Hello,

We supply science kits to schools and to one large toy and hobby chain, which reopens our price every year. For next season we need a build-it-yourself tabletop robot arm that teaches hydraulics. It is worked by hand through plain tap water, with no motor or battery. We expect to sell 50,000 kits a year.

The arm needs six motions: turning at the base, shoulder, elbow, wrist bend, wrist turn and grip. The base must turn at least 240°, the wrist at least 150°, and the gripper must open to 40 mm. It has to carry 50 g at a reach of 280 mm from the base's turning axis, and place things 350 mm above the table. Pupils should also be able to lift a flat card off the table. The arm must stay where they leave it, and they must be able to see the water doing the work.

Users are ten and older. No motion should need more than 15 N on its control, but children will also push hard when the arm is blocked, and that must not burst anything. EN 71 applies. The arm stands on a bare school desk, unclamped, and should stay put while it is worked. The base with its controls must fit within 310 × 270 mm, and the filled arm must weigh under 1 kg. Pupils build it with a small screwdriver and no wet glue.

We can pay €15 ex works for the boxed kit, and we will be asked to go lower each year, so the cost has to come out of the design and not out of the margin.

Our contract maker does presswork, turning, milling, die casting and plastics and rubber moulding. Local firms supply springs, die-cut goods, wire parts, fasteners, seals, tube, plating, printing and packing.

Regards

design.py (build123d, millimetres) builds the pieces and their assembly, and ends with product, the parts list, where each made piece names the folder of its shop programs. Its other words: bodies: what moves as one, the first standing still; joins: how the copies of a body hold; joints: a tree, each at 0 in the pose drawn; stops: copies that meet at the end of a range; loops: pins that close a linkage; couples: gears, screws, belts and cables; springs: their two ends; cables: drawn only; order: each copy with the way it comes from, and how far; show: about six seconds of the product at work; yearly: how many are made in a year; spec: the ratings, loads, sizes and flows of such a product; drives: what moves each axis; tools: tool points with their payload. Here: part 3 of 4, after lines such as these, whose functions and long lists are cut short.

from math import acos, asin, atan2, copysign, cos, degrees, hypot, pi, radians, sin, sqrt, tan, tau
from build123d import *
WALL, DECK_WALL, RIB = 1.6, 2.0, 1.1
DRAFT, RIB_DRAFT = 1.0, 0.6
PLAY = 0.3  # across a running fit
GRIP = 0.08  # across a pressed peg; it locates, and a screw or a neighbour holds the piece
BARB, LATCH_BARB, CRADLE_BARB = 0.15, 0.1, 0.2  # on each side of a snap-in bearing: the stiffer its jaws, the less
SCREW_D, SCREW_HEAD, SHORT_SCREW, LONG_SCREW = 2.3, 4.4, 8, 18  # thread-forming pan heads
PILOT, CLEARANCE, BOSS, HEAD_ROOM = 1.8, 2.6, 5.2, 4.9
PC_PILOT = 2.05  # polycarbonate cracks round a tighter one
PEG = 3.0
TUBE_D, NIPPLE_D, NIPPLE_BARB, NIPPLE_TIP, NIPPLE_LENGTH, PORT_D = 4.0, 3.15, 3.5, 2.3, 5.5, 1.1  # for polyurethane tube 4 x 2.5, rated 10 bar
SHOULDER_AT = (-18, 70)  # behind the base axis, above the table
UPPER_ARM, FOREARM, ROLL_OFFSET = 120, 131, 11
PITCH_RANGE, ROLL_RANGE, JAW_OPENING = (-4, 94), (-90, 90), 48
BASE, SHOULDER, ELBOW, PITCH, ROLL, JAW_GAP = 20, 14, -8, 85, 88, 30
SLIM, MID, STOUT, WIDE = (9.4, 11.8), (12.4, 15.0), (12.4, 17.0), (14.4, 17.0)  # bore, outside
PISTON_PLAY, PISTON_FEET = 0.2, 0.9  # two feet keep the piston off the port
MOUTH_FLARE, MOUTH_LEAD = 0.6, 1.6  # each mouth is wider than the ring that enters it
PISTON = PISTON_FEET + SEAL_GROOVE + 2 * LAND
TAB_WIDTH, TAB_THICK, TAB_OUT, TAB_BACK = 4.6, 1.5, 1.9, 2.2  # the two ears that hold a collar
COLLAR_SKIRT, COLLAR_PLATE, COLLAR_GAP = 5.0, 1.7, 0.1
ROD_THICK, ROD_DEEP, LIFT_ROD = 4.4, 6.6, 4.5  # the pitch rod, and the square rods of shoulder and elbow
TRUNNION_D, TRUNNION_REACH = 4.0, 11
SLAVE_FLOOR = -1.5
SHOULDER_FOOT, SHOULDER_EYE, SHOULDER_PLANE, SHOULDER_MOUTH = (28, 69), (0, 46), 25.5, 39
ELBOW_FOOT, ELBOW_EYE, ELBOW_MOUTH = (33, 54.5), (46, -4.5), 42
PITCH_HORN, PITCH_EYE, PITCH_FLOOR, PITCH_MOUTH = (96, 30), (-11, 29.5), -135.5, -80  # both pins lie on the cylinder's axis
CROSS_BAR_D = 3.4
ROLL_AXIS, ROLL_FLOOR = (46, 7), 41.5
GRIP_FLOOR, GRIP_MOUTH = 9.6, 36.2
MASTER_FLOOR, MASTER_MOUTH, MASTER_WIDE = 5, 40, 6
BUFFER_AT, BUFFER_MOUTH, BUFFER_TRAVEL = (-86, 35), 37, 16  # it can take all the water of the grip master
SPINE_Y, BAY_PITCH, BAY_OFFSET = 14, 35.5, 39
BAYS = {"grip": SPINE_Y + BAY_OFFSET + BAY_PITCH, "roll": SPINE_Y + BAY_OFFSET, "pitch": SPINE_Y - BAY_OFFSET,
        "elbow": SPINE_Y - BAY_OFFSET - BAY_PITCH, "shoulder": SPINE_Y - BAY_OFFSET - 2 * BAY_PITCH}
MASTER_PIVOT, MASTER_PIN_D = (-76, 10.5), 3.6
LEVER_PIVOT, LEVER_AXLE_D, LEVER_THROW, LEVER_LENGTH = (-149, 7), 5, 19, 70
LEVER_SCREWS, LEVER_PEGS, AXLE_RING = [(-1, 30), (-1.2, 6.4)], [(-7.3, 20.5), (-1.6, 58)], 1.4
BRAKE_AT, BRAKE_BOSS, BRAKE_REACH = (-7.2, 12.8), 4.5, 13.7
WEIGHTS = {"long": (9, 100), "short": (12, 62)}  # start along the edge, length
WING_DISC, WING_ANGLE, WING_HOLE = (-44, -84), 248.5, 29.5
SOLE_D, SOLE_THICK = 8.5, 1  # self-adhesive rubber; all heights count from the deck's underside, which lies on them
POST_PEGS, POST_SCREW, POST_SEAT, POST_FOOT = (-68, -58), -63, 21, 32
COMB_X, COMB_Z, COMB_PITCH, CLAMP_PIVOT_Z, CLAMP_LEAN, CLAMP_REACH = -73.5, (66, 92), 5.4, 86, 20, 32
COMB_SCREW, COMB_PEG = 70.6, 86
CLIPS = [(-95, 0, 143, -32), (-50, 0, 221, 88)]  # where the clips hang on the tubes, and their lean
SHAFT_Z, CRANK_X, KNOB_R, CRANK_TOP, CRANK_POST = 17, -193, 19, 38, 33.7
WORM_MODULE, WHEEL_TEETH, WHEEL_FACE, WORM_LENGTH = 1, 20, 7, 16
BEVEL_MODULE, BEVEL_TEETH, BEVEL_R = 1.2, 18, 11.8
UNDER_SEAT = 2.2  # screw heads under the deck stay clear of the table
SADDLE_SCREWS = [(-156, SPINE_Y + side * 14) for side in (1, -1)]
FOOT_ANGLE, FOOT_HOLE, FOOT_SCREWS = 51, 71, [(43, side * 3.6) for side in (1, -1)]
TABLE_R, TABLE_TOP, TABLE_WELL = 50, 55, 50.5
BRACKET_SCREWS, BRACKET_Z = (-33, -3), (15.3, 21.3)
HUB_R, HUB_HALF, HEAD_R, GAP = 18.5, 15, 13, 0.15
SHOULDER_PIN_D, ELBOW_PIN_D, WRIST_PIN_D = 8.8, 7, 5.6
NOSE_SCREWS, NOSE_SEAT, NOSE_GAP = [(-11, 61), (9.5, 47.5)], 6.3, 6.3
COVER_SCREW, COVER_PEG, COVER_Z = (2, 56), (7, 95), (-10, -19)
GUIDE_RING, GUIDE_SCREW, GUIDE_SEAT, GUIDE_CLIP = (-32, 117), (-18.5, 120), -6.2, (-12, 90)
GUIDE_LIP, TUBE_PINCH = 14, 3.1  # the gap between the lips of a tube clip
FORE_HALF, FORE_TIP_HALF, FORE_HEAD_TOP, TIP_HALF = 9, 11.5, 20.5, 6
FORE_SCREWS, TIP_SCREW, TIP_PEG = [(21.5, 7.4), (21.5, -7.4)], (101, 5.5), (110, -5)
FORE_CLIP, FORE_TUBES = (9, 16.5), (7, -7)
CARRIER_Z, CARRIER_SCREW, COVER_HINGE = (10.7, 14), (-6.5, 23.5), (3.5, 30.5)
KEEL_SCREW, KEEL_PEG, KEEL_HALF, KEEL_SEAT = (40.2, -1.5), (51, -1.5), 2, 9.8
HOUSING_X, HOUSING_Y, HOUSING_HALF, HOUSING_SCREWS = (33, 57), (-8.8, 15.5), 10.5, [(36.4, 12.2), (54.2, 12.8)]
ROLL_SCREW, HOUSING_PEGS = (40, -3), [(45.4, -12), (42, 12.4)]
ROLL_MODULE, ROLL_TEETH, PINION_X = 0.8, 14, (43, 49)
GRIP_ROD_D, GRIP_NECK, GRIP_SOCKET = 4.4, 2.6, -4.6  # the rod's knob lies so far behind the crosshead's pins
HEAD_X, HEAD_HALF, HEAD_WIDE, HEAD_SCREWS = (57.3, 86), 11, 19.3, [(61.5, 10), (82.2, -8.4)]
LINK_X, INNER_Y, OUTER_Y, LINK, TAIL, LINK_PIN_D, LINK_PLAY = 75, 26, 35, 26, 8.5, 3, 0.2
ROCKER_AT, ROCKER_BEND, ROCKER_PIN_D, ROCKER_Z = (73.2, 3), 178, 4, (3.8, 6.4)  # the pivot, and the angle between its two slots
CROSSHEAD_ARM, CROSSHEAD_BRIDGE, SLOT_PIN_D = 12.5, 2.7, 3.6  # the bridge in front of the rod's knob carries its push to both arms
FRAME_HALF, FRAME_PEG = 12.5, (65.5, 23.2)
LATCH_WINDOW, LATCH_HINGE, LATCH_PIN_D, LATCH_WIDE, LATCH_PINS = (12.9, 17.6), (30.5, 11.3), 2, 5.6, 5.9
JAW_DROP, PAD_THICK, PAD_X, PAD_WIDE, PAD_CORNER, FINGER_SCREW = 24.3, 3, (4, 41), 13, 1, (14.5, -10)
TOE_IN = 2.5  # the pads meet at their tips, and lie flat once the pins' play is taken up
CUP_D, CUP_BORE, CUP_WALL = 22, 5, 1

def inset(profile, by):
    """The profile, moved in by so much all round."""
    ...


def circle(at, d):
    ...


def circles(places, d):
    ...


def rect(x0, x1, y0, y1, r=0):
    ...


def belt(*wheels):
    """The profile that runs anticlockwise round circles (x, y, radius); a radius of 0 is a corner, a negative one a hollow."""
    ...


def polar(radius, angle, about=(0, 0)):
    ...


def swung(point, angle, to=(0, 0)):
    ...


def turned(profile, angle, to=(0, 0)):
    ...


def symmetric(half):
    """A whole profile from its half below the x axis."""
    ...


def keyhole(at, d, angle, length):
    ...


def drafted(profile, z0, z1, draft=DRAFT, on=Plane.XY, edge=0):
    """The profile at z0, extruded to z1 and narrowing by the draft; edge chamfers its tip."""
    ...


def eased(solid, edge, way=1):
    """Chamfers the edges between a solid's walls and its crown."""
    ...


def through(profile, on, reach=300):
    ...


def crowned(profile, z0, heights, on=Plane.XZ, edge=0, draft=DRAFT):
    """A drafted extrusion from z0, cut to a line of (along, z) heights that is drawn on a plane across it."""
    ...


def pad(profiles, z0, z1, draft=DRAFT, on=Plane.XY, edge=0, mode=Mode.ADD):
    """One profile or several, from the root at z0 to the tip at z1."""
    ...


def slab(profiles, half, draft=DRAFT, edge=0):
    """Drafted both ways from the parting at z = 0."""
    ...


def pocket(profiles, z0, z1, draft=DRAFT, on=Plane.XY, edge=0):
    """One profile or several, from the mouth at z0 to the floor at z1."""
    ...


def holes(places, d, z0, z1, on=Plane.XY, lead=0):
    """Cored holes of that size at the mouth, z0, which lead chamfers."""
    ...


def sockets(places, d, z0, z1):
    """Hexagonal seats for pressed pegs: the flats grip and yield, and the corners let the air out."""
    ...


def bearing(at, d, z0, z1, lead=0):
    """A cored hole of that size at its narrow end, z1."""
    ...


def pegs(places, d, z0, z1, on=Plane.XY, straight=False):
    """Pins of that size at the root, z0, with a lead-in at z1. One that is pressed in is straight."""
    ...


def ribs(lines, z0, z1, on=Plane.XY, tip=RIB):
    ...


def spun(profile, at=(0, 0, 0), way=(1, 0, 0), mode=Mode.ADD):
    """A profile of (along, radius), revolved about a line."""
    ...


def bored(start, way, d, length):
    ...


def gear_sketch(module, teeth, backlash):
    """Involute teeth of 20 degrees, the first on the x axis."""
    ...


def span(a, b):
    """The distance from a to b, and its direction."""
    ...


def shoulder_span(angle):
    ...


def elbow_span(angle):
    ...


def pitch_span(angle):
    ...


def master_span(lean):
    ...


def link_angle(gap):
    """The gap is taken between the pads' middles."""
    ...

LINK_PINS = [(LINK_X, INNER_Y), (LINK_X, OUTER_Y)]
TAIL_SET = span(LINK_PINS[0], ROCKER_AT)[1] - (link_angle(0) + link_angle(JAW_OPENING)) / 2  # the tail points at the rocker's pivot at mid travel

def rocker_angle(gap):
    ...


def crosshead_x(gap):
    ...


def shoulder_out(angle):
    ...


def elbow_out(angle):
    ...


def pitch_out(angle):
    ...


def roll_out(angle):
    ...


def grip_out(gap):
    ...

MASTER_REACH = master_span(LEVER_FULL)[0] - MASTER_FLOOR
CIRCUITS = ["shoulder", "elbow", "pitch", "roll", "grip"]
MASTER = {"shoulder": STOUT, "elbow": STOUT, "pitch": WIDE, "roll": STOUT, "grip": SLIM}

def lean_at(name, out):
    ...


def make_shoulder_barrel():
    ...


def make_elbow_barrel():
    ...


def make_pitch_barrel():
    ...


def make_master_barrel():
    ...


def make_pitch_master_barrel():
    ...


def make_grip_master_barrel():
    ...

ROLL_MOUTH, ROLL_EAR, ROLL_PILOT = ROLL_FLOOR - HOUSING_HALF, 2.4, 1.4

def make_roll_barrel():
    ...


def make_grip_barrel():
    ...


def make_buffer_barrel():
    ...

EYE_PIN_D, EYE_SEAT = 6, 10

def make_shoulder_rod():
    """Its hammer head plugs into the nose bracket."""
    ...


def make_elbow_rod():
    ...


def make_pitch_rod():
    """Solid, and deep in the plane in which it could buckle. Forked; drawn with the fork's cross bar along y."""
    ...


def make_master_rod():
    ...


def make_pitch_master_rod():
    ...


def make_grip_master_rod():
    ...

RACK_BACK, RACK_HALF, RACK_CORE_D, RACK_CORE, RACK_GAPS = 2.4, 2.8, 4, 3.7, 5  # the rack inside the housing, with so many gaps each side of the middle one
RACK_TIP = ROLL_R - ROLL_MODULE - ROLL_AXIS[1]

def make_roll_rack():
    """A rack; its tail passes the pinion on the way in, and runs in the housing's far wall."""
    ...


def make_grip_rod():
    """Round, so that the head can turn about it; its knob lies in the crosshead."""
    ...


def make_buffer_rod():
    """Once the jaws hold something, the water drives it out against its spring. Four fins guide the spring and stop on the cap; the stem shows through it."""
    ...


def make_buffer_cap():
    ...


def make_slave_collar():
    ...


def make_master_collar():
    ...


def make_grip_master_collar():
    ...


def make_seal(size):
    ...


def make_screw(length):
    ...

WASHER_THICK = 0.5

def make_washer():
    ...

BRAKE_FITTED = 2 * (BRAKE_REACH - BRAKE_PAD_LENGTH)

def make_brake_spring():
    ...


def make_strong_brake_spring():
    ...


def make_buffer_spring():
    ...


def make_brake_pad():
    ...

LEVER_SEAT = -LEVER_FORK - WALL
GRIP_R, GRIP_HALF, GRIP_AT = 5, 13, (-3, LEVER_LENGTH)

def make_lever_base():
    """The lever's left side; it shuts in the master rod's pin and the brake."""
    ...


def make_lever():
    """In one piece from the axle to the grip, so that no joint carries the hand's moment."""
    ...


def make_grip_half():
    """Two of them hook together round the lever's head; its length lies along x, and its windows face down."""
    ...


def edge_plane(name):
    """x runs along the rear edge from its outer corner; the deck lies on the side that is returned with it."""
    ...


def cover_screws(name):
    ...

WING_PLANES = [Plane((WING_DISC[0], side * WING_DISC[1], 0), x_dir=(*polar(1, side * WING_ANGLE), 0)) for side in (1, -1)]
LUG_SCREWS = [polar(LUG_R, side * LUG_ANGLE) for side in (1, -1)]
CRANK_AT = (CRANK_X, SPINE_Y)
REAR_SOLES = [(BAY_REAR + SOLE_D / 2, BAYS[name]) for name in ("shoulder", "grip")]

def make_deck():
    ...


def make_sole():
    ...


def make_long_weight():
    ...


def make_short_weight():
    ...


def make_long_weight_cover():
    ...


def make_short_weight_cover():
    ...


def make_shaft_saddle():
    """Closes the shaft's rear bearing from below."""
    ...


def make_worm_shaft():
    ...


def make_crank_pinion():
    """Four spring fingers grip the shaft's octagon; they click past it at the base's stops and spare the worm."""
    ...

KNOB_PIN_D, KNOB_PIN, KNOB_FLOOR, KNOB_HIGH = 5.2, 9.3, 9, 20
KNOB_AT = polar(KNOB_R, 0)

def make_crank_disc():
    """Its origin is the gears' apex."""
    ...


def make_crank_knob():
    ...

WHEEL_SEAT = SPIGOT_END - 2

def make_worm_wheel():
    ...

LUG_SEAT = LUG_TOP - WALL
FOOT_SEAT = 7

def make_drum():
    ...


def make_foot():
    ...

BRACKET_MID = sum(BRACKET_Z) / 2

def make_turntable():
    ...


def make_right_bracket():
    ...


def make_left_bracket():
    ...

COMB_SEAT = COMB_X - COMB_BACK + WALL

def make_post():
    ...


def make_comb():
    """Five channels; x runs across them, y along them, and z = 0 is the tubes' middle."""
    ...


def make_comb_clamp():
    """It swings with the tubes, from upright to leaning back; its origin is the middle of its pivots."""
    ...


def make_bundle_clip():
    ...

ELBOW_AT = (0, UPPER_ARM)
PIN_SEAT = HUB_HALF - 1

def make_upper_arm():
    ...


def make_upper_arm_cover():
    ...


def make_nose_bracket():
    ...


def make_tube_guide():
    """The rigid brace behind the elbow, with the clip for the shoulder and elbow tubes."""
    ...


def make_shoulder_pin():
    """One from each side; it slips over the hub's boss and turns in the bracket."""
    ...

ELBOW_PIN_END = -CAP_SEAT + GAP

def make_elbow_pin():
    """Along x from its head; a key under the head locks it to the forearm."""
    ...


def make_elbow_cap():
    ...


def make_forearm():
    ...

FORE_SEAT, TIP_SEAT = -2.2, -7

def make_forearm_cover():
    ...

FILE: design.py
def make_forearm_tip():
    """The lattice that carries the wrist pin and the horn for the pitch rod."""
    x, y = PITCH_HORN
    outline = belt((FOREARM, 0, 6), (120, 6, 0), (105, 21, 0), (95.2, 19, 0), (96, 2, 0), (106, -9, 0), (121, -9, 0))
    cells = [[(97.2, 17.4), (97.6, 11), (103.4, 18.6)], [(105, 18.2), (99.8, 11.2), (110.4, 12.6)], [(111.6, 11), (106.4, 10.2), (106, 3), (117, 5.6)],
             [(106.6, 1.3), (114.6, -2), (117.4, 3.8)], [(119.2, 3.8), (114.8, -7.2), (120.6, -7.2), (124.2, -5), (123.4, 3.8)], [(99, 1), (104.4, 0.4), (105.8, -6.2)]]
    with BuildPart() as tip:
        slab(outline, TIP_HALF)
        slab(belt((x, y, 4.2), (95.2, 18, 0), (106, 19, 0)), 1.55, 0)
        slab(circle((FOREARM, 0), WRIST_PIN_D + 4.4), CARRIER_Z[0] - 0.2)
        for side in (1, -1):
            pocket(cells, side * TIP_HALF, side * 0.8)
            bearing((FOREARM, 0), WRIST_PIN_D + 0.2, side * (CARRIER_Z[0] - 0.2), 0, lead=0.3)
        holes([TIP_SCREW], BOSS + 0.1, TIP_HALF, -TIP_HALF)
        holes([TIP_PEG], PEG + 0.1, TIP_HALF, -TIP_HALF)
        pocket(keyhole(PITCH_HORN, CROSS_BAR_D, 80, 6), -2, 2, 0)
    return tip.part


def make_forearm_clip():
    """The roll and grip tubes snap into it over the elbow; z runs along them, and its T foot slides into the forearm's rim, where the upper arm's head shuts it in."""
    y, mouth = FORE_CLIP[1], symmetric([(0, -TUBE_PINCH / 2), (2.1, -TUBE_PINCH / 2), (3.2, -TUBE_D / 2 - 0.2)])
    with BuildPart() as clip:
        slab(rect(-11, 11, 13.1, y + 3, 0.8), 5, edge=0.4)
        slab(rect(-8.9, -0.1, 10, 13.5), 2 + GRIP / 2, 0)
        slab(rect(-8.9, -0.1, 9.3, 10.8), 3, 0)
        for side in (1, -1):
            pocket([*circles([(x, y) for x in FORE_TUBES], TUBE_D + 0.3), *(turned(mouth, 90, (x, y)) for x in FORE_TUBES), rect(-3, 3, 15, y + 4)], side * 5, 0, RIB_DRAFT)
    return clip.part


# ================================================================ pitch link
# Drawn upright: x along the cylinder's axis from the pin in the wrist carrier, z up.
LINK_TAIL, LINK_FOOT, CAP_LUGS, CAP_WINDOW, CAP_HALF, NOSE_HALF = -101, -4, (-96.5, -85.5), (0.6, 3.05), 8.6, 7


def rod_slot(side):
    """Half the guide for the pitch rod."""
    pocket(rect(PITCH_MOUTH - 1, -75, -(ROD_THICK + PLAY) / 2, (ROD_THICK + PLAY) / 2), 0, side * (ROD_DEEP + PLAY) / 2, RIB_DRAFT)


def make_pitch_link():
    plan = symmetric([(LINK_TAIL, -10.6), (-77, -10.6), (-76, -9.2), (-30, -9.2), (-14, -NOSE_HALF - 0.2), (6, -NOSE_HALF - 0.2)])
    back = [(-25, 15.5, 14), (-59, 5.3, 10)]
    side_view = [(3.2, -4.6, 3), (4, 3.5, 3), *back, (LINK_TAIL - 1, 5.3), (LINK_TAIL - 1, LINK_FOOT), (-55, LINK_FOOT, 8), (-24, 6, 14), (-8, 0.5, 8)]
    under = [(-76.5, -10), (-3.3, -10), (-3.5, 4.4), *[(x, z - WALL - 0.15, r) for x, z, r in back], (-76.3, 3.5)]
    keel = [(-10.5, -1), (-4.4, -7.7), (4.4, -7.7), (10.5, -1)]
    with BuildPart() as link:
        add(drafted(plan, LINK_FOOT, 16, RIB_DRAFT) & through(side_view, Plane.XZ))
        add(drafted(inset(plan, WALL), LINK_FOOT, 16, RIB_DRAFT) & through(under, Plane.XZ), mode=Mode.SUBTRACT)
        pocket(rect(-78.5, -50, -4.2, 4.2), 12, 0)
        # the cradle for the barrel
        pocket(rect(-12, 12, -9, -1), LINK_TAIL - 1, -77, 0, Plane.YZ)
        pad(keel, LINK_TAIL, -76.9, 0, Plane.YZ)
        pad(rect(-89, -77.2, -4.2, 4.2), -7.5, -8.6, 30)
        pocket(rect(LINK_TAIL - 1, -77.9, -CAP_HALF - 0.25, CAP_HALF + 0.25), 9, 0, RIB_DRAFT)
        bored((LINK_TAIL - 1, 0, 0), (1, 0, 0), SLIM[1] + 0.1, PITCH_MOUTH + COLLAR_GAP - LINK_TAIL + 1)
        pocket(rect(PITCH_MOUTH - TAB_BACK - 0.1, PITCH_MOUTH - TAB_BACK + TAB_THICK + 0.1, -8, 8), 0, -TAB_WIDTH / 2 - 0.1, 0)
        rod_slot(-1)
        pocket(rect(-79, -75, -(ROD_THICK + PLAY) / 2, (ROD_THICK + PLAY) / 2), 0, 3, 0)
        pocket([rect(x - 1.7, x + 1.7, *CAP_WINDOW) for x in CAP_LUGS], -12, 12, 0, Plane.XZ)
        pocket(rect(-1.7, 1.3, -4.8, 4.8), -5, 1.6)
        for side in (1, -1):
            pegs([(0, 0)], TRUNNION_D, side * 6, side * TRUNNION_REACH, Plane.XZ)
    return link.part


def make_barrel_cap():
    """Snaps into the link's tail over the pitch barrel; z = 0 is the barrel's axis."""
    with BuildPart() as cap:
        spun([(-99.5, 0), (-99.2, 7.3), (-81, 7.7), (-78.3, 6.4), (-78.1, 0)])
        split(bisect_by=Plane.XY)
        pad(rect(-99.4, -78.2, -CAP_HALF, CAP_HALF), 0, 3)
        bored((-101, 0, 0), (1, 0, 0), SLIM[1] + 0.1, PITCH_MOUTH + COLLAR_GAP + 101)
        pocket(rect(PITCH_MOUTH - TAB_BACK - 0.1, PITCH_MOUTH - TAB_BACK + TAB_THICK + 0.1, -9, 9), 0, TAB_WIDTH / 2 + 0.1, 0)
        rod_slot(1)
        for x in CAP_LUGS:
            pad([[(side * 8, 0.9), (side * CAP_HALF, 0.9), (side * (CAP_HALF + 0.65), 2.4), (side * (CAP_HALF + 0.65), 3), (side * 8, 3)] for side in (1, -1)], x - 1.5, x + 1.5, 0, Plane.YZ)
    return cap.part


# ================================================================ wrist
def carrier_half(side):
    inner, outer = (side * z for z in CARRIER_Z)
    lever = belt((0, 0, 7), (2.5, 19, 0), (*PITCH_EYE, 6))
    leg = [(-6.5, 0), (-6.35, 8.2), (-1.6, CARRIER_Z[1] - 0.4), (4, CARRIER_Z[1] - 0.4), (4.05, CARRIER_Z[0]), (-1.7, CARRIER_Z[0]), (-4.7, 7.4), (-4.85, 0)]
    pad(lever, inner, outer, edge=0.7)
    pad(belt((*COVER_HINGE, 3.6), (-8, 33, 0), (-4, 19, 0) if side > 0 else (3.5, 14, 0)), inner, inner + side * 2, 0)
    pad(circle(COVER_HINGE, 7), inner, outer - side * 0.3, 0)
    pad([(2, -5.5), (12, -4), (12, 4), (2, 5)], inner, outer - side * 0.4, 0)
    add(through([(y, side * z) for y, z in leg], Plane.YZ) & drafted([(9.5, -7), (56, -7), (56, 5), (9.5, 5)], 0, side * 15))
    pad([(41, -6), (43, -7.6), (53.5, -7.6), (54.5, -6)], 0, side * 6)
    pad(circle(PITCH_EYE, 7.4), inner, side * (NOSE_HALF + 0.35))
    holes([PITCH_EYE], TRUNNION_D + PLAY, side * (NOSE_HALF + 0.35), side * (TRUNNION_REACH + 0.5), lead=0.3)
    holes([COVER_HINGE], PEG + PLAY, inner, outer)
    inside = through([(y, side * z) for y, z in ((-5.6, 0), (-5.5, 7.8), (-1.6, 12), (3, 12), (3, 0))], Plane.YZ)
    add([drafted(rect(x - half, x + half, -6, top), side * 12.5, side * KEEL_HALF) & inside for (x, _), half, top in ((KEEL_SCREW, 3.6, 2.1), (KEEL_PEG, 2.9, 1.5))])
    bearing((0, 0), WRIST_PIN_D + 0.18, outer, inner)
    pocket(circle((0, 0), 10.6), outer, outer - side * 0.8, 0)


CARRIER_SEAT = 9


def make_right_carrier():
    with BuildPart() as carrier:
        carrier_half(1)
        pad(circle(CARRIER_SCREW, 7), CARRIER_Z[0], CARRIER_SEAT - WALL)
        pocket(circle(CARRIER_SCREW, HEAD_ROOM), CARRIER_Z[1], CARRIER_SEAT)
        holes([CARRIER_SCREW], CLEARANCE, CARRIER_Z[1], 0)
        pocket(circle(KEEL_SCREW, HEAD_ROOM), CARRIER_Z[1], KEEL_SEAT)
        bearing(KEEL_SCREW, CLEARANCE, KEEL_SEAT, KEEL_HALF)
        pegs([KEEL_PEG], PEG + 0.8, KEEL_HALF, 0.1 - KEEL_HALF)
        pegs([KEEL_PEG], PEG + GRIP, 0.1 - KEEL_HALF, -6.2, straight=True)
    return carrier.part


def make_left_carrier():
    with BuildPart() as carrier:
        carrier_half(-1)
        pad(circle(CARRIER_SCREW, BOSS + 0.2), -CARRIER_Z[0], CARRIER_SEAT - WALL, RIB_DRAFT)
        holes([CARRIER_SCREW], PILOT, CARRIER_SEAT - WALL, -10)
        holes([KEEL_SCREW], PILOT, -KEEL_HALF, -9.2)
        sockets([KEEL_PEG], PEG, -KEEL_HALF, -6.6)
    return carrier.part


WRIST_PIN_END = CARRIER_Z[1] - 0.8


def make_wrist_pin():
    r = WRIST_PIN_D / 2
    with BuildPart() as pin:
        spun([(-WRIST_PIN_END - 2.4, 0), (-WRIST_PIN_END - 2.1, 5, 1), (-WRIST_PIN_END - 0.05, 5), (-WRIST_PIN_END, r), (WRIST_PIN_END - 0.4, r), (WRIST_PIN_END, r - 0.4), (WRIST_PIN_END, 0)])
        bored((WRIST_PIN_END, 0, 0), (-1, 0, 0), PILOT, 20)
    return pin.part


COVER_TIP = (52.5, 29.2)


def make_wrist_cover():
    """Drawn upright: z is the height over the wrist pin."""
    plan = symmetric([(9, -10), (16, -13.6), (30, -13.6), (COVER_TIP[0], -9.5, 2)])
    heights = [(0, 33.4), (20, 33.8), (36, 32.4), (COVER_TIP[0], COVER_TIP[1]), (60, COVER_TIP[1] - 1.2)]
    with BuildPart() as cover:
        add(crowned(plan, 23, heights, edge=0.9))
        pad([rect(x - 1.6, x + 1.6, -half, half) for x, half in ((20, 14.3), (35, 13.5))], 23, 29.5, edge=0.6)  # lugs on its sides
        add(crowned(inset(plan, WALL), 23, [(x, z - WALL - 0.05) for x, z in heights]), mode=Mode.SUBTRACT)
        add(through([(26, 22), (31, ROLL_OFFSET + HOUSING_Y[1] + 0.05), (60, ROLL_OFFSET + HOUSING_Y[1] + 0.05), (60, 22)], Plane.XZ), mode=Mode.SUBTRACT)
        pad(rect(COVER_HINGE[0], 10.4, -5.5, 5.5), COVER_HINGE[1] - 1.2, COVER_HINGE[1] + 1.4, 0)
        for side in (1, -1):
            pegs([COVER_HINGE], PEG, 0, side * (CARRIER_Z[1] - 0.6), Plane.XZ)
        pocket([rect(29, 37, -3.2, 3.2), rect(40, 47, -3.2, 3.2)], 34, 26, 2)
    return cover.part


SPINDLE_REAR, SPINDLE_FRONT, SPINDLE_NECK = 8, 9.6, (8.4, 6.8)
SPINDLE_WAIST, THRUST_D, THRUST_X = 6.6, 7.8, (49.4, 51.4)  # a small collar takes the grip rod's push, so that suction still rolls the head while it grips


def housing_half(side):
    """From here on y is measured from the roll axis."""
    (x0, x1), (y0, y1) = HOUSING_X, HOUSING_Y
    outline = rect(x0, x1, y0, y1, 1.5)
    pad(outline, 0, side * HOUSING_HALF, RIB_DRAFT, edge=0.6)
    pocket(rect(x0 + WALL, x1 - WALL, y0 + WALL, y1 - WALL), 0, side * (HOUSING_HALF - WALL), RIB_DRAFT)
    pad([rect(GRIP_MOUTH + COLLAR_GAP - 0.05, GRIP_MOUTH + 2, y0 + 1, y1 - 1), rect(THRUST_X[0] + 0.1, THRUST_X[1] - 0.1, y0 + 1, y1 - 1)], side * (HOUSING_HALF - 1), 0, RIB_DRAFT)
    pad([rect(x0 + 1, HOUSING_PEGS[1][0] + 3.5, 9.7, y1 - 1), rect(50.5, x1 - 1, 10.2, y1 - 1)], side * (HOUSING_HALF - 1), 0, RIB_DRAFT)
    pad(rect(KEEL_SCREW[0] - 3.6, KEEL_PEG[0] + 3.6, -4.65 - ROLL_OFFSET, y0 + 0.5, 1), 0, side * KEEL_HALF, 0)
    for (x, y), d in ((KEEL_SCREW, CLEARANCE), (KEEL_PEG, PEG + 1)):
        holes([(x, y - ROLL_OFFSET)], d, 0, side * KEEL_HALF)
    pad([(56.4, y1 - 0.5), (56.4, 20.2, 1), (50.6, 20.2), (50.6, 18.75), (52.7, 18.3), (52.7, y1 - 0.5)], 0, side * 2.8, 0)  # the hook over the cover's nose
    bored((x0 - 1, 0, 0), (1, 0, 0), MID[1] + 0.1, GRIP_MOUTH + COLLAR_GAP - x0 + 1)
    pocket(rect(x0 + WALL, GRIP_MOUTH + COLLAR_GAP, -9.6, 9.6), 0, side * (TAB_WIDTH / 2 + 0.1), 0)
    bored((GRIP_MOUTH, 0, 0), (1, 0, 0), SPINDLE_REAR + PLAY, 5)
    bored((PINION_X[1], 0, 0), (1, 0, 0), SPINDLE_WAIST + PLAY, 4)
    bored((THRUST_X[1], 0, 0), (1, 0, 0), SPINDLE_FRONT + PLAY, 8)
    x, y = ROLL_AXIS
    if side > 0:  # a pilot for the roll barrel's mouth
        pad(circle(ROLL_AXIS, MID[0] + 2 * MOUTH_FLARE - 0.1), HOUSING_HALF, HOUSING_HALF + ROLL_PILOT, degrees(atan2(MOUTH_FLARE, MOUTH_LEAD)))
    pocket(rect(x - RACK_HALF - 0.15, x + RACK_HALF + 0.15, y + RACK_TIP - 0.15, y + RACK_BACK + 0.15), side * 8, side * 12, 0)
    pad(rect(x - 1, x + 1, y + RACK_BACK + 0.15, y1 - 1), side * (HOUSING_HALF - 1), 0, RIB_DRAFT)  # backs the rack


HOUSING_SEAT = HOUSING_HALF + ROLL_EAR


def make_right_housing():
    with BuildPart() as housing:
        housing_half(1)
        holes(HOUSING_SCREWS, CLEARANCE, HOUSING_HALF, 0)
        pad(circle(ROLL_SCREW, BOSS + 0.4), HOUSING_HALF - 1, 4.6, RIB_DRAFT)
        holes([ROLL_SCREW], PC_PILOT, HOUSING_HALF, 4.6)
        for at, length in zip(HOUSING_PEGS, (KEEL_HALF - 0.1, 4)):
            pegs([at], PEG + GRIP / 2, 0, -length, straight=True)  # a light press, since polycarbonate cracks under more
    return housing.part


def make_left_housing():
    with BuildPart() as housing:
        housing_half(-1)
        pocket(rect(HOUSING_X[0] + 2.4, HOUSING_X[1] - 2.4, -4.5, 13.1, 0.8), -HOUSING_HALF, 0.4 - HOUSING_HALF, 30)
        holes(HOUSING_SCREWS, PC_PILOT, 0, -8.5)
        for at, depth in zip(HOUSING_PEGS, (KEEL_HALF, 8)):
            sockets([at], PEG, 0, -depth)
    return housing.part


def make_roll_spindle():
    """Hollow, with the pinion; its oblong neck and its flange lie in the head. The rack is in time if the flat on the flange faces up as it enters.
    Its collar and journals, the rack and the grip rod's knob are oiled like the seals."""
    neck, (wide, high) = HEAD_X[0], SPINDLE_NECK
    with BuildPart() as spindle:
        spun([(GRIP_MOUTH + 0.4, 0), (GRIP_MOUTH + 0.4, SPINDLE_REAR / 2 - 0.3), (GRIP_MOUTH + 0.7, SPINDLE_REAR / 2), (PINION_X[0], SPINDLE_REAR / 2), (PINION_X[0], 0)])
        extrude(Plane.YZ.offset(PINION_X[0]) * gear_sketch(ROLL_MODULE, ROLL_TEETH, 0.1), PINION_X[1] - PINION_X[0], (1, 0, 0))
        spun([(PINION_X[1], 0), (PINION_X[1], THRUST_D / 2), (THRUST_X[0], THRUST_D / 2), (THRUST_X[0], SPINDLE_WAIST / 2), (THRUST_X[1], SPINDLE_WAIST / 2),
              (THRUST_X[1], SPINDLE_FRONT / 2), (neck - 0.05, SPINDLE_FRONT / 2), (neck - 0.05, 0)])
        slab(rect(neck - 0.2, neck + WALL + 0.5, -wide / 2, wide / 2), high / 2)
        spun([(neck + WALL + 0.05, 0), (neck + WALL + 0.1, 5.6), (neck + 3.1, 5.6), (neck + 3.3, 0)])
        pocket(turned(rect(5.25, 7, -3, 3), -RACK_GAPS * 360 / ROLL_TEETH), neck + WALL, neck + 4, 0, Plane.YZ)
        bored((GRIP_MOUTH, 0, 0), (1, 0, 0), GRIP_ROD_D + PLAY, 30)
    return spindle.part


# ================================================================ head and gripper
HEAD_LUG = (LINK_X - 5.5, LINK_X + 5.5, 23)
HEAD_SEAT, CUP_NECK, CUP_BACK = 9, 8.2, 76.6
CROSSHEAD_HALF, ROCKER_ROOF = ROCKER_Z[0] - 0.15, ROCKER_Z[1] + 0.2


def make_head_half():
    """Two alike, one turned over. Each carries the pivot of one rocker, and two posts that enter the other's corners."""
    x0, x1 = HEAD_X
    outline = symmetric([(x0, -8), (x0 + 3.6, -HEAD_WIDE), (x1 - 0.8, -HEAD_WIDE), (x1, -12)])
    pilots, wide, high = [(x, -y) for x, y in HEAD_SCREWS], SPINDLE_NECK[0] / 2 + 0.05, SPINDLE_NECK[1] / 2 + 0.05
    posts = [rect(x0, 64.2, -HEAD_WIDE, -15), rect(x1 - 3.6, x1, -15.6, -13)]
    with BuildPart() as head:
        pad(outline, 0, HEAD_HALF, RIB_DRAFT, edge=0.7)
        add(drafted(rect(x0 + 1.5, x1 - 1.5, -9, 9), 5, 15) & through(circle((0, 4), 18), Plane.YZ))
        add([drafted(rect(x, x + 1.4, -6.8, 6.8), 10, 15) & through(circle((0, 4), 19.4), Plane.YZ) for x in (x0 + 9, x1 - 10)])
        pad(rect(*HEAD_LUG[:2], -HEAD_LUG[2], HEAD_LUG[2], 1.5), 8, HEAD_HALF, 0)
        pocket(inset(outline, WALL), 0, HEAD_HALF - WALL, RIB_DRAFT)
        add(drafted(rect(x0 + 3.2, x1 - 3.2, -9, 9), 5, 15) & through(circle((0, 4), 14.8), Plane.YZ), mode=Mode.SUBTRACT)
        add(drafted(circle(ROCKER_AT, ROCKER_PIN_D + 2), 14, ROCKER_ROOF, RIB_DRAFT) & through(circle((0, 4), 17.6), Plane.YZ))
        ribs([((x0 + 3, y), (x1 - 1, y)) for y in (-11.4, 11.4)], HEAD_HALF - 1, ROCKER_ROOF, tip=1.2)
        pegs([ROCKER_AT], ROCKER_PIN_D, ROCKER_ROOF, ROCKER_Z[0])
        holes([ROCKER_AT], PILOT, ROCKER_Z[0], HEAD_HALF - 0.5)
        pad(circles(HEAD_SCREWS, 7), HEAD_HALF - 1, HEAD_SEAT - WALL, 0)
        pad(circles(HEAD_SCREWS + pilots, BOSS + 0.2), HEAD_HALF - 1, 0, RIB_DRAFT)
        add([drafted(post, HEAD_HALF - 1, 0, RIB_DRAFT) & drafted(inset(outline, 1), 0, HEAD_HALF, 0) for post in posts])
        add([eased((drafted(inset(post, 0.15), 0, -2, 0) & drafted(inset(outline, WALL + 0.08), 0, -2, 0)).solids()[0], 0.4, -1) for post in posts])
        pocket(circles(HEAD_SCREWS, HEAD_ROOM - 0.15), HEAD_HALF + 2, HEAD_SEAT, RIB_DRAFT)
        holes(HEAD_SCREWS, CLEARANCE + 0.1, HEAD_SEAT, 0)
        holes(pilots, PC_PILOT, 0, 9.6)
        pocket(rect(x0 - 1, x0 + 3, -wide, wide), 0, high)
        bored((x1 - 3, 0, 0), (1, 0, 0), CUP_NECK + PLAY, 4)
        pocket(rect(65, x1 + 1, 16, 21), 0, ROCKER_ROOF, RIB_DRAFT)
        pocket(rect(66.4, x1 + 1, -21, -16), 0, CROSSHEAD_HALF + 0.2, RIB_DRAFT)
        pocket([rect(LINK_X - LATCH_WIDE / 2 - 0.1, LINK_X + LATCH_WIDE / 2 + 0.1, *sorted(side * y for y in LATCH_WINDOW)) for side in (1, -1)], HEAD_HALF + 1, 9, 0)
    return head.part


def make_rocker():
    """It turns the rod's push into a pull on one link's tail, so that pressure shuts the jaws; its origin is the pivot, and its fork lies along x.
    The fork's wide cheeks keep a finger unit from seating until its pin has found the slot."""
    slot, reach = (SLOT_PIN_D + LINK_PLAY) / 2, span(ROCKER_AT, LINK_PINS[0])[0] - TAIL
    arm = ROCKER_AT[1] + CROSSHEAD_ARM
    fork = symmetric([(0, -3.4), (8.5, -3.2), (12.6, -6.2), (14.4, -6.8, 1.5), (16.3, -4.6), (17.5, -slot - 0.7), (16.8, -slot), (reach - slot - 0.2, -slot, 1.8)])
    with BuildPart() as rocker:
        pad([fork, circle((0, 0), ROCKER_PIN_D + 3.4), turned(belt((0, 0, 3.4), (arm - 4.5, -2.4, 0), (arm, 0, slot + 1.4), (arm - 4.5, 2.4, 0)), ROCKER_BEND), turned(belt((arm, 0, slot + 1.4), (arm + 1.6, 0, slot + 1.4)), ROCKER_BEND)], *ROCKER_Z, 0)
        pocket([circle((0, 0), ROCKER_PIN_D + LINK_PLAY), turned(belt((arm - 0.2, 0, slot), (arm + 1.6, 0, slot)), ROCKER_BEND)], *ROCKER_Z, 0)
    return rocker.part

def make_crosshead():
    """Its two pins work the rockers, and its plunger draws the air from the cup; the origin lies between the pins."""
    back, lip = GRIP_SOCKET - 1.7, CUP_BACK + 1.1 - crosshead_x(JAW_OPENING)
    seat, room = GRIP_SOCKET + 1.83, GRIP_ROD_D / 2 + 0.2
    socket = rect(GRIP_SOCKET - 0.13, seat, -room, room)
    half = [(back, -4.2), (-2.2, -7.8), (-2.2, -CROSSHEAD_ARM - 2.2, 2), (2.2, -CROSSHEAD_ARM - 2.2, 2), (2.2, -7.4), (seat + CROSSHEAD_BRIDGE, -4.4)]
    with BuildPart() as crosshead:
        slab(symmetric(half), CROSSHEAD_HALF, RIB_DRAFT)
        for side in (1, -1):
            pegs([(0, -side * CROSSHEAD_ARM)], SLOT_PIN_D, side * CROSSHEAD_HALF, side * ROCKER_Z[1])
            holes([(0, side * CROSSHEAD_ARM)], PILOT, side * CROSSHEAD_HALF, -side * 2)
        pocket(socket, CROSSHEAD_HALF, 0, RIB_DRAFT)
        pocket(inset(socket, CROSSHEAD_HALF * tan(radians(RIB_DRAFT))), 0, -room, 0)  # the knob bears square here; the floor ties the rear wall to the bridge
        pocket(keyhole((0, 0), GRIP_NECK, 90, 4.5), back - 1, GRIP_SOCKET + 0.5, 0, Plane.YZ)
        spun([(GRIP_SOCKET + 2.5, 0), (GRIP_SOCKET + 2.5, 1.7), (lip - 0.8, 1.7), (lip, CUP_BORE / 2 + 0.15), (lip + 0.6, CUP_BORE / 2 + 0.15), (lip + 1.4, 1.9), (lip + 1.4, 0)])
    return crosshead.part


def make_suction_cup():
    """Its thin sleeve is oiled like the seals, and has room to swell round the plunger."""
    front, bore, neck = HEAD_X[1], CUP_BORE / 2, CUP_NECK / 2
    with BuildPart() as cup:
        spun([(CUP_BACK, bore), (CUP_BACK, bore + CUP_WALL), (82.6, bore + CUP_WALL), (82.8, 5.4), (front - WALL - 0.05, 5.4), (front - WALL - 0.05, neck), (front + 0.05, neck), (front + 0.05, 7.5),
              (front + 4, CUP_D / 2), (front + 4.6, CUP_D / 2 - 0.4), (front + 2, 6.5), (front + 1.6, bore)])
    return cup.part


LINK_HALF, LINK_END_HALF, TAIL_WINDOW = 4.4, 2.5, (68.1, 80.8)


def frame_half(side):
    outline = [(61.4, HEAD_WIDE + 0.05), (85.2, HEAD_WIDE + 0.05), (84.6, 39.6, 5.5), (68.5, 39.6, 5.5)]
    gap, top, (y, z), r = side * (LINK_HALF + 0.2), side * FRAME_HALF, LATCH_HINGE, LATCH_PIN_D / 2 + 0.1
    lip, mouth = LATCH_WIDE / 2 + 1.7, LATCH_PIN_D / 2 - LATCH_BARB
    pad(outline, 0, top, RIB_DRAFT, edge=1.1)
    pocket(inset(outline, WALL), 0, top - side * WALL, RIB_DRAFT)
    pocket([(TAIL_WINDOW[0], 15), (90, 15), (90, 45), (60, 45), (64, 29), (TAIL_WINDOW[0], 27)], 0, gap)
    pad([circle(LINK_PINS[0], 5.2), belt((*LINK_PINS[1], 2.6), (LINK_X + 2.6, 38.6, 0), (LINK_X - 2.6, 38.6, 0))], top - side, gap, RIB_DRAFT)
    pad([(63, 20), (TAIL_WINDOW[0] - 0.1, 20), (TAIL_WINDOW[0] - 0.1, 26), (64.8, 26)], top - side * 1.3, 0, RIB_DRAFT)
    pocket(rect(HEAD_LUG[0] - PLAY / 2, HEAD_LUG[1] + PLAY / 2, 15, HEAD_LUG[2] + 0.1), top, side * 7.9, 0)
    # the latch's bearing: its pins lie on a floor at their ends, and snap under lips beside its knuckle
    pad([rect(*sorted((LINK_X + end * (LATCH_WIDE / 2 + 0.1), LINK_X + end * (LATCH_PINS + 1.3))), y - 2.4, y + 2.4) for end in (1, -1)], top - side, side * (z - r - 1.1), 0)
    pocket([rect(LINK_X - LATCH_WIDE / 2 - 0.1, LINK_X + LATCH_WIDE / 2 + 0.1, y - 1.9, y + 1.9), rect(LINK_X - lip, LINK_X + lip, y - mouth, y + mouth)], top, side * (z - r - 1.2), 0)
    pocket(rect(LINK_X - lip, LINK_X + lip, y - r, y + r), side * (z - r - 1.2), side * (z + 0.7), 0)
    pocket([rect(*sorted((LINK_X + end * lip, LINK_X + end * (LATCH_PINS + 0.1))), y - r, y + r) for end in (1, -1)], top, side * (z - r), 0)


def make_right_frame():
    """The ends of the frames' windows stop the link's tail while the finger unit is off."""
    with BuildPart() as frame:
        frame_half(1)
        pocket(rect(*TAIL_WINDOW, 15, 22), LINK_HALF, ROCKER_ROOF, 0)
        pocket([(TAIL_WINDOW[0] - 3.5, 18.5), (LINK_X, 18.5), (LINK_X, 21.4), (TAIL_WINDOW[0], 21.4)], 0, ROCKER_ROOF, RIB_DRAFT)  # room for the rocker's fork
        pegs(LINK_PINS, LINK_PIN_D, LINK_HALF + 0.2, -8.5)
        pegs([FRAME_PEG], PEG + GRIP, 0, -4.6, straight=True)
    return frame.part


def make_left_frame():
    with BuildPart() as frame:
        frame_half(-1)
        holes(LINK_PINS, LINK_PIN_D - 0.2, -LINK_HALF - 0.2, -9.5, lead=0.2)
        sockets([FRAME_PEG], PEG, 0, -5)
    return frame.part


def make_latch():
    """Seen from the side: x outward from the roll axis, y up from the head's parting. It hinges in the frame; a stiff tooth holds the finger unit on,
    a thin leg with a barb of 45 degrees keeps it shut, and a nail goes under its raised end."""
    (a, b), (x, z), top, under = LATCH_WINDOW, LATCH_HINGE, FRAME_HALF + 2.4, HEAD_HALF - WALL - 0.03
    leg = [(a + 0.03, top - 1), (a + 0.03, under), (a - 0.35, under - 0.38), (a - 0.35, under - 0.6), (a + 0.25, under - 1.7), (a + 1.1, under - 1.7), (a + 1.1, top - 1)]
    tooth = [(b - 2, FRAME_HALF + 1), (b - 2, under - 0.6), (b - 0.6, under - 0.6), (b - 0.03, under + 0.2), (b - 0.03, FRAME_HALF)]
    outline = [(a - 4.4, top, 0.7), (a - 4.4, FRAME_HALF + 1), *tooth, (x - 1.6, FRAME_HALF), (x - 1.6, z - 1.6, 1.5), (x + 1.6, z - 1.6, 1.5), (x + 1.6, top, 2)]
    with BuildPart() as latch:
        slab(outline, LATCH_WIDE / 2, 0)
        slab(leg, 1.5, 0)
        for side in (1, -1):
            pegs([LATCH_HINGE], LATCH_PIN_D, 0, side * LATCH_PINS, straight=True)
    return latch.part


def make_outer_link():
    with BuildPart() as link:
        slab(belt((LINK - 8, 2.8, 0), (LINK - 8, -2.8, 0), (LINK, 0, 2.9)), LINK_END_HALF, RIB_DRAFT)
        slab(belt((0, 0, 3.2), (LINK - 7.4, -2.9, 0), (LINK - 7.4, 2.9, 0)), LINK_HALF, 0.6)
        for side in (1, -1):
            pocket([rect(4.2, 7.8, -1.7, 1.7), rect(9, 12.6, -1.7, 1.7), circle((15.6, 0), 3.5)], side * LINK_HALF, side * 0.8)
        holes([(0, 0), (LINK, 0)], LINK_PIN_D + LINK_PLAY, LINK_HALF, -LINK_HALF)
    return link.part


def make_inner_link():
    """The pin on its tail stands in a rocker's fork."""
    tail = polar(TAIL, TAIL_SET)
    with BuildPart() as link:
        slab(belt((0, 0, 2.6), (LINK, 0, 2.6)), LINK_END_HALF, 0)
        slab(belt((0, 0, 2.2), (*tail, SLOT_PIN_D / 2 + 0.1)), CROSSHEAD_HALF, RIB_DRAFT)
        pegs([tail], SLOT_PIN_D, CROSSHEAD_HALF, ROCKER_Z[1])
        slab(circle((0, 0), 6), LINK_HALF)
        for side in (1, -1):
            pocket(rect(5, LINK - 4, -1.2, 1.2, 1), side * LINK_END_HALF, side * 0.8, 0)
        holes([(0, 0), (LINK, 0)], LINK_PIN_D + LINK_PLAY, LINK_HALF, -LINK_HALF)
    return link.part


FINGER_PINS = [(0, 0), swung((0, INNER_Y - OUTER_Y), TOE_IN)]
FINGER_HALF, KNUCKLE_HALF, FINGER_SEAT = 7, 8.6, 2


def finger_half(side):
    """The origin is the outer link's pin."""
    face, gap = PAD_THICK - JAW_DROP, side * (LINK_END_HALF + 0.2)
    outline = [(-2.6, -1), (-3.6, -13), (3, face), (PAD_X[1], face), (PAD_X[1], -16), (37.5, -12.5), (17, -8.6), (2.4, 1)]
    knuckle = [(-2.6, -1), (-3.6, -13), (3, face), (10, face), (9, -17.5), (5, -12), (3.8, -1)]
    pad(outline, 0, side * FINGER_HALF, RIB_DRAFT)
    pad([knuckle, circle((0, 0), 10)], 0, side * KNUCKLE_HALF, RIB_DRAFT, edge=0.5)
    pocket([[(6.8, -5.4), (6.6, -11.4), (11.2, -9.6)], [(7.6, -12.4), (11.4, -11.2), (12.8, -13), (10.4, -16.4)], [(11.4, -17.4), (13.9, -13.6), (14.9, -13.6), (16.6, -19.2), (11.8, -19.2)], [(16.3, -13.2), (18.2, -10.8), (24, -12), (25.5, -14), (25.5, -19.2), (18, -19.2)]], side * FINGER_HALF, 0)
    pocket([rect(27, 32.6, face + 1.8, -8), rect(33.8, 39.4, face + 1.8, -8)], 0, side * (FINGER_HALF - WALL))
    pocket([(-8, 8), (-8, -16.4), (3.8, -13), (3.8, -2), (6, -1), (6, 8)], 0, gap, 0)
    pocket([(0.6, -15.5), (4, -14.6), (8.2, -19.6), (3.8, -19.6)], 0, side * (KNUCKLE_HALF - WALL))
    pocket(rect(-1.4, 3, -6.2, -2.9), gap, side * (KNUCKLE_HALF - WALL))
    pad(circle(FINGER_SCREW, 6.9), 0, side * (FINGER_HALF + 0.3), RIB_DRAFT)


def make_right_finger():
    with BuildPart() as finger:
        finger_half(1)
        pegs(FINGER_PINS, LINK_PIN_D, LINK_END_HALF + 0.2, -6)
        pocket(circle(FINGER_SCREW, HEAD_ROOM - 0.2), FINGER_HALF + 0.3, FINGER_SEAT, 0)
        holes([FINGER_SCREW], CLEARANCE, 0, FINGER_SEAT)
    return finger.part


def make_left_finger():
    with BuildPart() as finger:
        finger_half(-1)
        holes(FINGER_PINS, LINK_PIN_D + LINK_PLAY / 2, -LINK_END_HALF - 0.2, -7, lead=0.2)
        holes([FINGER_SCREW], PILOT, 0, -8)
    return finger.part


def make_finger_pad():
    with BuildPart() as foam:
        pad(rect(*PAD_X, -PAD_WIDE / 2, PAD_WIDE / 2, PAD_CORNER), 0, PAD_THICK, 0)
    return foam.part


# ================================================================ where everything stands
SIDE, OVER, UPRIGHT, ALONG = Plane.XZ.location, Rot(180, 0, 0), Rot(-90, 0, 0), Rot(0, 90, 0)
world = Pos(0, 0, SOLE_THICK)
table = world * Rot(0, 0, BASE)
arm_plane = table * SIDE
upper = arm_plane * Pos(*SHOULDER_AT) * Rot(0, 0, -SHOULDER)
fore = upper * Pos(*ELBOW_AT) * Rot(0, 0, -ELBOW)
wrist = fore * Pos(FOREARM, 0) * Rot(0, 0, -PITCH)
tool = wrist * Pos(0, ROLL_OFFSET)
head = tool * Rot(ROLL, 0, 0)
crosshead = head * Pos(crosshead_x(JAW_GAP), 0)
jaws = [head, head * OVER]
LINK_ANGLE = link_angle(JAW_GAP)
rockers = [jaw * Pos(*ROCKER_AT) * Rot(0, 0, rocker_angle(JAW_GAP)) for jaw in jaws]
fingers = [jaw * Pos(*polar(LINK, LINK_ANGLE, LINK_PINS[1])) * Rot(0, 0, -TOE_IN) for jaw in jaws]
inner_links, outer_links = ([jaw * Pos(*pin) * Rot(0, 0, LINK_ANGLE) for jaw in jaws] for pin in LINK_PINS)

WORM_ANGLE = WHEEL_TEETH * (BASE - 90)
worm = world * Pos(0, SPINE_Y, SHAFT_Z) * Rot(WORM_ANGLE, 0, 0)
crank = world * Pos(*CRANK_AT, SHAFT_Z) * Rot(0, 0, 180 + (180 / BEVEL_TEETH - WORM_ANGLE) % (360 / BEVEL_TEETH))
knob = crank * Pos(*KNOB_AT, CRANK_TOP - SHAFT_Z)
feet = [world * Rot(0, 0, side * FOOT_ANGLE) for side in (1, -1)]
soles = [*(foot * Pos(FOOT_HOLE, 0) for foot in feet), *(world * plane.location * Pos(WING_HOLE, 0) for plane in WING_PLANES), *(world * Pos(*at) for at in REAR_SOLES)]
edges = {name: world * edge_plane(name)[0].location for name in WEIGHTS}
comb = world * Plane((COMB_X, 0, 0), x_dir=(0, -1, 0), z_dir=(-1, 0, 0)).location
clamp = comb * Pos(0, CLAMP_PIVOT_Z) * Rot(CLAMP_LEAN, 0, 0) * Rot(0, 180, 0)
clips = [world * Pos(x, y, z) * Rot(0, lean, 0) * Rot(0, 0, 90) for x, y, z, lean in CLIPS]
buffer = world * Pos(BUFFER_AT[0], SPINE_Y, BUFFER_AT[1]) * Rot(0, 0, 180)

ALIKE, STRONG = [name for name in CIRCUITS if MASTER[name] == STOUT], ["shoulder", "grip"]
OUT = {"shoulder": shoulder_out(SHOULDER), "elbow": elbow_out(ELBOW), "pitch": pitch_out(PITCH), "roll": roll_out(ROLL), "grip": grip_out(JAW_GAP)}
LEAN = {name: lean_at(name, OUT[name]) for name in CIRCUITS}
levers = {name: world * Pos(0, BAYS[name]) * SIDE * Pos(*LEVER_PIVOT) * Rot(0, 0, -LEAN[name]) for name in CIRCUITS}
masters = {name: world * Pos(0, BAYS[name]) * SIDE * Pos(*MASTER_PIVOT) * Rot(0, 0, master_span(LEAN[name])[1]) * OVER for name in CIRCUITS}
master_rods = {name: masters[name] * Pos(master_span(LEAN[name])[0] - MASTER_REACH, 0) * UPRIGHT for name in CIRCUITS}
pitch_line = fore * Pos(*PITCH_HORN) * Rot(0, 0, pitch_span(PITCH)[1])
slaves = {"shoulder": arm_plane * Pos(*SHOULDER_FOOT, SHOULDER_PLANE) * Rot(0, 0, shoulder_span(SHOULDER)[1]),
          "elbow": upper * Pos(*ELBOW_FOOT) * Rot(0, 0, elbow_span(ELBOW)[1]),
          "pitch": pitch_line * Pos(pitch_span(PITCH)[0], 0),
          "roll": tool * Plane((*ROLL_AXIS, ROLL_FLOOR), x_dir=(0, 0, -1), z_dir=(0, 1, 0)).location,
          "grip": tool * UPRIGHT}
FLOORS = {"shoulder": SLAVE_FLOOR, "elbow": SLAVE_FLOOR, "pitch": PITCH_FLOOR, "roll": 0, "grip": GRIP_FLOOR}
ROD_TURNS = {"shoulder": 180, "elbow": 0, "pitch": -90, "roll": 90, "grip": 0}
slave_rods = {name: slaves[name] * Pos(FLOORS[name] + OUT[name], 0) * Rot(ROD_TURNS[name], 0, 0) for name in CIRCUITS}
pitch_link = slaves["pitch"] * UPRIGHT
shoulder_collar = slaves["shoulder"] * Pos(SHOULDER_MOUTH, 0) * ALONG * Rot(0, 0, 90)
elbow_collar = slaves["elbow"] * Pos(ELBOW_MOUTH, 0) * ALONG
master_collars = {name: masters[name] * Pos(MASTER_MOUTH, 0) * ALONG for name in CIRCUITS}
grips = {name: levers[name] * Pos(*GRIP_AT) * ALONG for name in CIRCUITS}
GROOVE, HALVES, ENDS = Pos((PISTON + PISTON_FEET) / 2, 0) * ALONG, [Location(), Rot(0, 0, 180)], [Location(), OVER]

if __name__ == "__main__":
    screw, washer, lever, lever_base, grip_half = make_screw(SHORT_SCREW), make_washer(), make_lever(), make_lever_base(), make_grip_half()
    mid_seal, slim_seal, long_screw = make_seal(MID), make_seal(SLIM), make_screw(LONG_SCREW)
    barrel, rod, collar, slave_collar = make_master_barrel(), make_master_rod(), make_master_collar(), make_slave_collar()
    foot, brake_pad, brake_spring, head_half, latch = make_foot(), make_brake_pad(), make_brake_spring(), make_head_half(), make_latch()
    assembly = Compound(children=[
        world * make_deck(),  # Deck-1
        edges["long"] * make_long_weight(),  # Long weight-1
        edges["short"] * make_short_weight(),  # Short weight-1
        edges["long"] * make_long_weight_cover(),  # Long weight cover-1
        edges["short"] * make_short_weight_cover(),  # Short weight cover-1
        *[edges[name] * Pos(*at, UNDER_SEAT) * OVER * screw for name in WEIGHTS for at in cover_screws(name)],  # Cover screw
        world * make_drum(),  # Drum-1
        *[world * Pos(*at, LUG_SEAT) * OVER * screw for at in LUG_SCREWS],  # Drum screw
        *[place * foot for place in feet],  # Foot
        *[place * Pos(*at, FOOT_SEAT - WALL) * OVER * screw for place in feet for at in FOOT_SCREWS],  # Foot screw
        *[place * OVER * make_sole() for place in soles],  # Sole
        worm * make_worm_shaft(),  # Worm shaft-1
        worm * Pos(CRANK_X, 0) * ALONG * make_crank_pinion(),  # Crank pinion-1
        world * make_shaft_saddle(),  # Shaft saddle-1
        *[world * Pos(*at, UNDER_SEAT) * OVER * screw for at in SADDLE_SCREWS],  # Saddle screw
        crank * make_crank_disc(),  # Crank disc-1
        knob * make_crank_knob(),  # Crank knob-1
        *[place * washer for place in (world * Pos(*CRANK_AT, CRANK_POST), knob * Pos(0, 0, KNOB_PIN))],  # Crank washer
        *[place * Pos(0, 0, WASHER_THICK) * screw for place in (world * Pos(*CRANK_AT, CRANK_POST), knob * Pos(0, 0, KNOB_PIN))],  # Crank screw
        table * make_turntable(),  # Turntable-1
        table * make_worm_wheel(),  # Worm wheel-1
        table * Pos(0, 0, WHEEL_SEAT) * OVER * screw,  # Wheel screw-1
        arm_plane * make_right_bracket(),  # Right bracket-1
        arm_plane * make_left_bracket(),  # Left bracket-1
        *[table * Pos(x, side * BRACKET_MID, TABLE_WELL - WALL) * OVER * screw for x in BRACKET_SCREWS for side in (1, -1)],  # Bracket screw
        *[place * lever for place in levers.values()],  # Lever
        *[place * lever_base for place in levers.values()],  # Lever base
        *[place * Pos(*at, LEVER_SEAT) * OVER * screw for place in levers.values() for at in LEVER_SCREWS],  # Lever screw
        *[place * Rot(0, turn, 0) * grip_half for place in grips.values() for turn in (0, 180)],  # Grip half
        *[levers[name] * Pos(*BRAKE_AT, -BRAKE_FITTED / 2) * brake_spring for name in CIRCUITS if name not in STRONG],  # Brake spring
        *[levers[name] * Pos(*BRAKE_AT, -BRAKE_FITTED / 2) * make_strong_brake_spring() for name in STRONG],  # Strong brake spring
        *[place * Pos(*BRAKE_AT) * end * Pos(0, 0, BRAKE_FITTED / 2) * brake_pad for place in levers.values() for end in ENDS],  # Brake pad
        *[masters[name] * barrel for name in ALIKE],  # Master barrel
        *[master_rods[name] * rod for name in ALIKE],  # Master rod
        masters["pitch"] * make_pitch_master_barrel(),  # Pitch master barrel-1
        master_rods["pitch"] * make_pitch_master_rod(),  # Pitch master rod-1
        master_rods["pitch"] * GROOVE * make_seal(WIDE),  # Wide seal-1
        *[master_collars[name] * half * collar for name in CIRCUITS[:4] for half in HALVES],  # Master collar
        masters["grip"] * make_grip_master_barrel(),  # Grip master barrel-1
        master_rods["grip"] * make_grip_master_rod(),  # Grip master rod-1
        *[master_collars["grip"] * half * make_grip_master_collar() for half in HALVES],  # Grip master collar
        buffer * make_buffer_barrel(),  # Buffer barrel-1
        buffer * make_buffer_rod(),  # Buffer rod-1
        buffer * Pos(PISTON, 0) * ALONG * make_buffer_spring(),  # Buffer spring-1
        buffer * Pos(BUFFER_MOUTH, 0) * ALONG * make_buffer_cap(),  # Buffer cap-1
        *[place * GROOVE * slim_seal for place in (*(slave_rods[name] for name in CIRCUITS[:3]), master_rods["grip"], buffer)],  # Slim seal
        *[place * GROOVE * mid_seal for place in (*(master_rods[name] for name in ALIKE), slave_rods["roll"], slave_rods["grip"])],  # Mid seal
        world * SIDE * make_post(),  # Post-1
        world * Pos(POST_SCREW, 0, POST_SEAT) * OVER * long_screw,  # Post screw-1
        comb * make_comb(),  # Comb-1
        comb * Pos(0, COMB_SCREW, COMB_SEAT) * screw,  # Comb screw-1
        clamp * make_comb_clamp(),  # Comb clamp-1
        *[place * make_bundle_clip() for place in clips],  # Bundle clip
        upper * make_upper_arm(),  # Upper arm-1
        upper * make_upper_arm_cover(),  # Upper arm cover-1
        upper * Pos(*COVER_SCREW, -GAP) * screw,  # Upper arm screw-1
        upper * make_nose_bracket(),  # Nose bracket-1
        *[upper * Pos(*at, EYE_SEAT) * screw for at in NOSE_SCREWS],  # Nose screw
        upper * make_tube_guide(),  # Tube guide-1
        upper * Pos(*GUIDE_SCREW, GUIDE_SEAT) * screw,  # Guide screw-1
        *[upper * end * make_shoulder_pin() for end in ENDS],  # Shoulder pin
        *[upper * end * Pos(0, 0, PIN_SEAT + WALL) * screw for end in ENDS],  # Shoulder screw
        slaves["shoulder"] * make_shoulder_barrel(),  # Shoulder barrel-1
        slave_rods["shoulder"] * make_shoulder_rod(),  # Shoulder rod-1
        slaves["elbow"] * make_elbow_barrel(),  # Elbow barrel-1
        slave_rods["elbow"] * make_elbow_rod(),  # Elbow rod-1
        *[place * half * slave_collar for place in (shoulder_collar, elbow_collar) for half in HALVES],  # Slave collar
        fore * make_forearm(),  # Forearm-1
        fore * make_forearm_cover(),  # Forearm cover-1
        fore * make_forearm_tip(),  # Forearm tip-1
        fore * Pos(FORE_CLIP[0], 0) * ALONG * make_forearm_clip(),  # Forearm clip-1
        *[fore * Pos(*at) * OVER * screw for at in (*((*at, FORE_SEAT) for at in FORE_SCREWS), (*TIP_SCREW, TIP_SEAT))],  # Forearm screw
        fore * ALONG * Rot(90, 0, 0) * make_elbow_pin(),  # Elbow pin-1
        fore * Pos(0, 0, -ELBOW_PIN_END) * OVER * make_elbow_cap(),  # Elbow cap-1
        fore * Pos(0, 0, -ELBOW_PIN_END - WALL) * OVER * screw,  # Elbow screw-1
        slaves["pitch"] * make_pitch_barrel(),  # Pitch barrel-1
        slave_rods["pitch"] * make_pitch_rod(),  # Pitch rod-1
        pitch_link * make_pitch_link(),  # Pitch link-1
        pitch_link * make_barrel_cap(),  # Barrel cap-1
        wrist * make_right_carrier(),  # Right carrier-1
        wrist * make_left_carrier(),  # Left carrier-1
        wrist * Pos(*CARRIER_SCREW, CARRIER_SEAT) * screw,  # Carrier screw-1
        wrist * Pos(*KEEL_SCREW, KEEL_SEAT) * long_screw,  # Keel screw-1
        wrist * OVER * ALONG * make_wrist_pin(),  # Wrist pin-1
        wrist * Pos(0, 0, WRIST_PIN_END) * washer,  # Wrist washer-1
        wrist * Pos(0, 0, WRIST_PIN_END + WASHER_THICK) * screw,  # Wrist screw-1
        wrist * UPRIGHT * make_wrist_cover(),  # Wrist cover-1
        tool * make_right_housing(),  # Right housing-1
        tool * make_left_housing(),  # Left housing-1
        *[tool * Pos(*at, HOUSING_SEAT) * long_screw for at in HOUSING_SCREWS],  # Housing screw
        tool * Pos(*ROLL_SCREW, HOUSING_SEAT) * screw,  # Roll screw-1
        slaves["roll"] * make_roll_barrel(),  # Roll barrel-1
        slave_rods["roll"] * make_roll_rack(),  # Roll rack-1
        slaves["grip"] * make_grip_barrel(),  # Grip barrel-1
        slave_rods["grip"] * make_grip_rod(),  # Grip rod-1
        head * make_roll_spindle(),  # Roll spindle-1
        *[jaw * head_half for jaw in jaws],  # Head half
        *[jaw * Pos(*at, HEAD_SEAT) * long_screw for jaw in jaws for at in HEAD_SCREWS],  # Head screw
        crosshead * make_crosshead(),  # Crosshead-1
        *[place * make_rocker() for place in rockers],  # Rocker
        head * make_suction_cup(),  # Suction cup-1
        *[jaw * make_right_frame() for jaw in jaws],  # Right frame
        *[jaw * make_left_frame() for jaw in jaws],  # Left frame
        *[jaw * Plane((LINK_X, 0, 0), x_dir=(0, 1, 0), z_dir=(side, 0, 0)).location * latch for jaw in jaws for side in (1, -1)],  # Latch
        *[place * make_inner_link() for place in inner_links],  # Inner link
        *[place * make_outer_link() for place in outer_links],  # Outer link
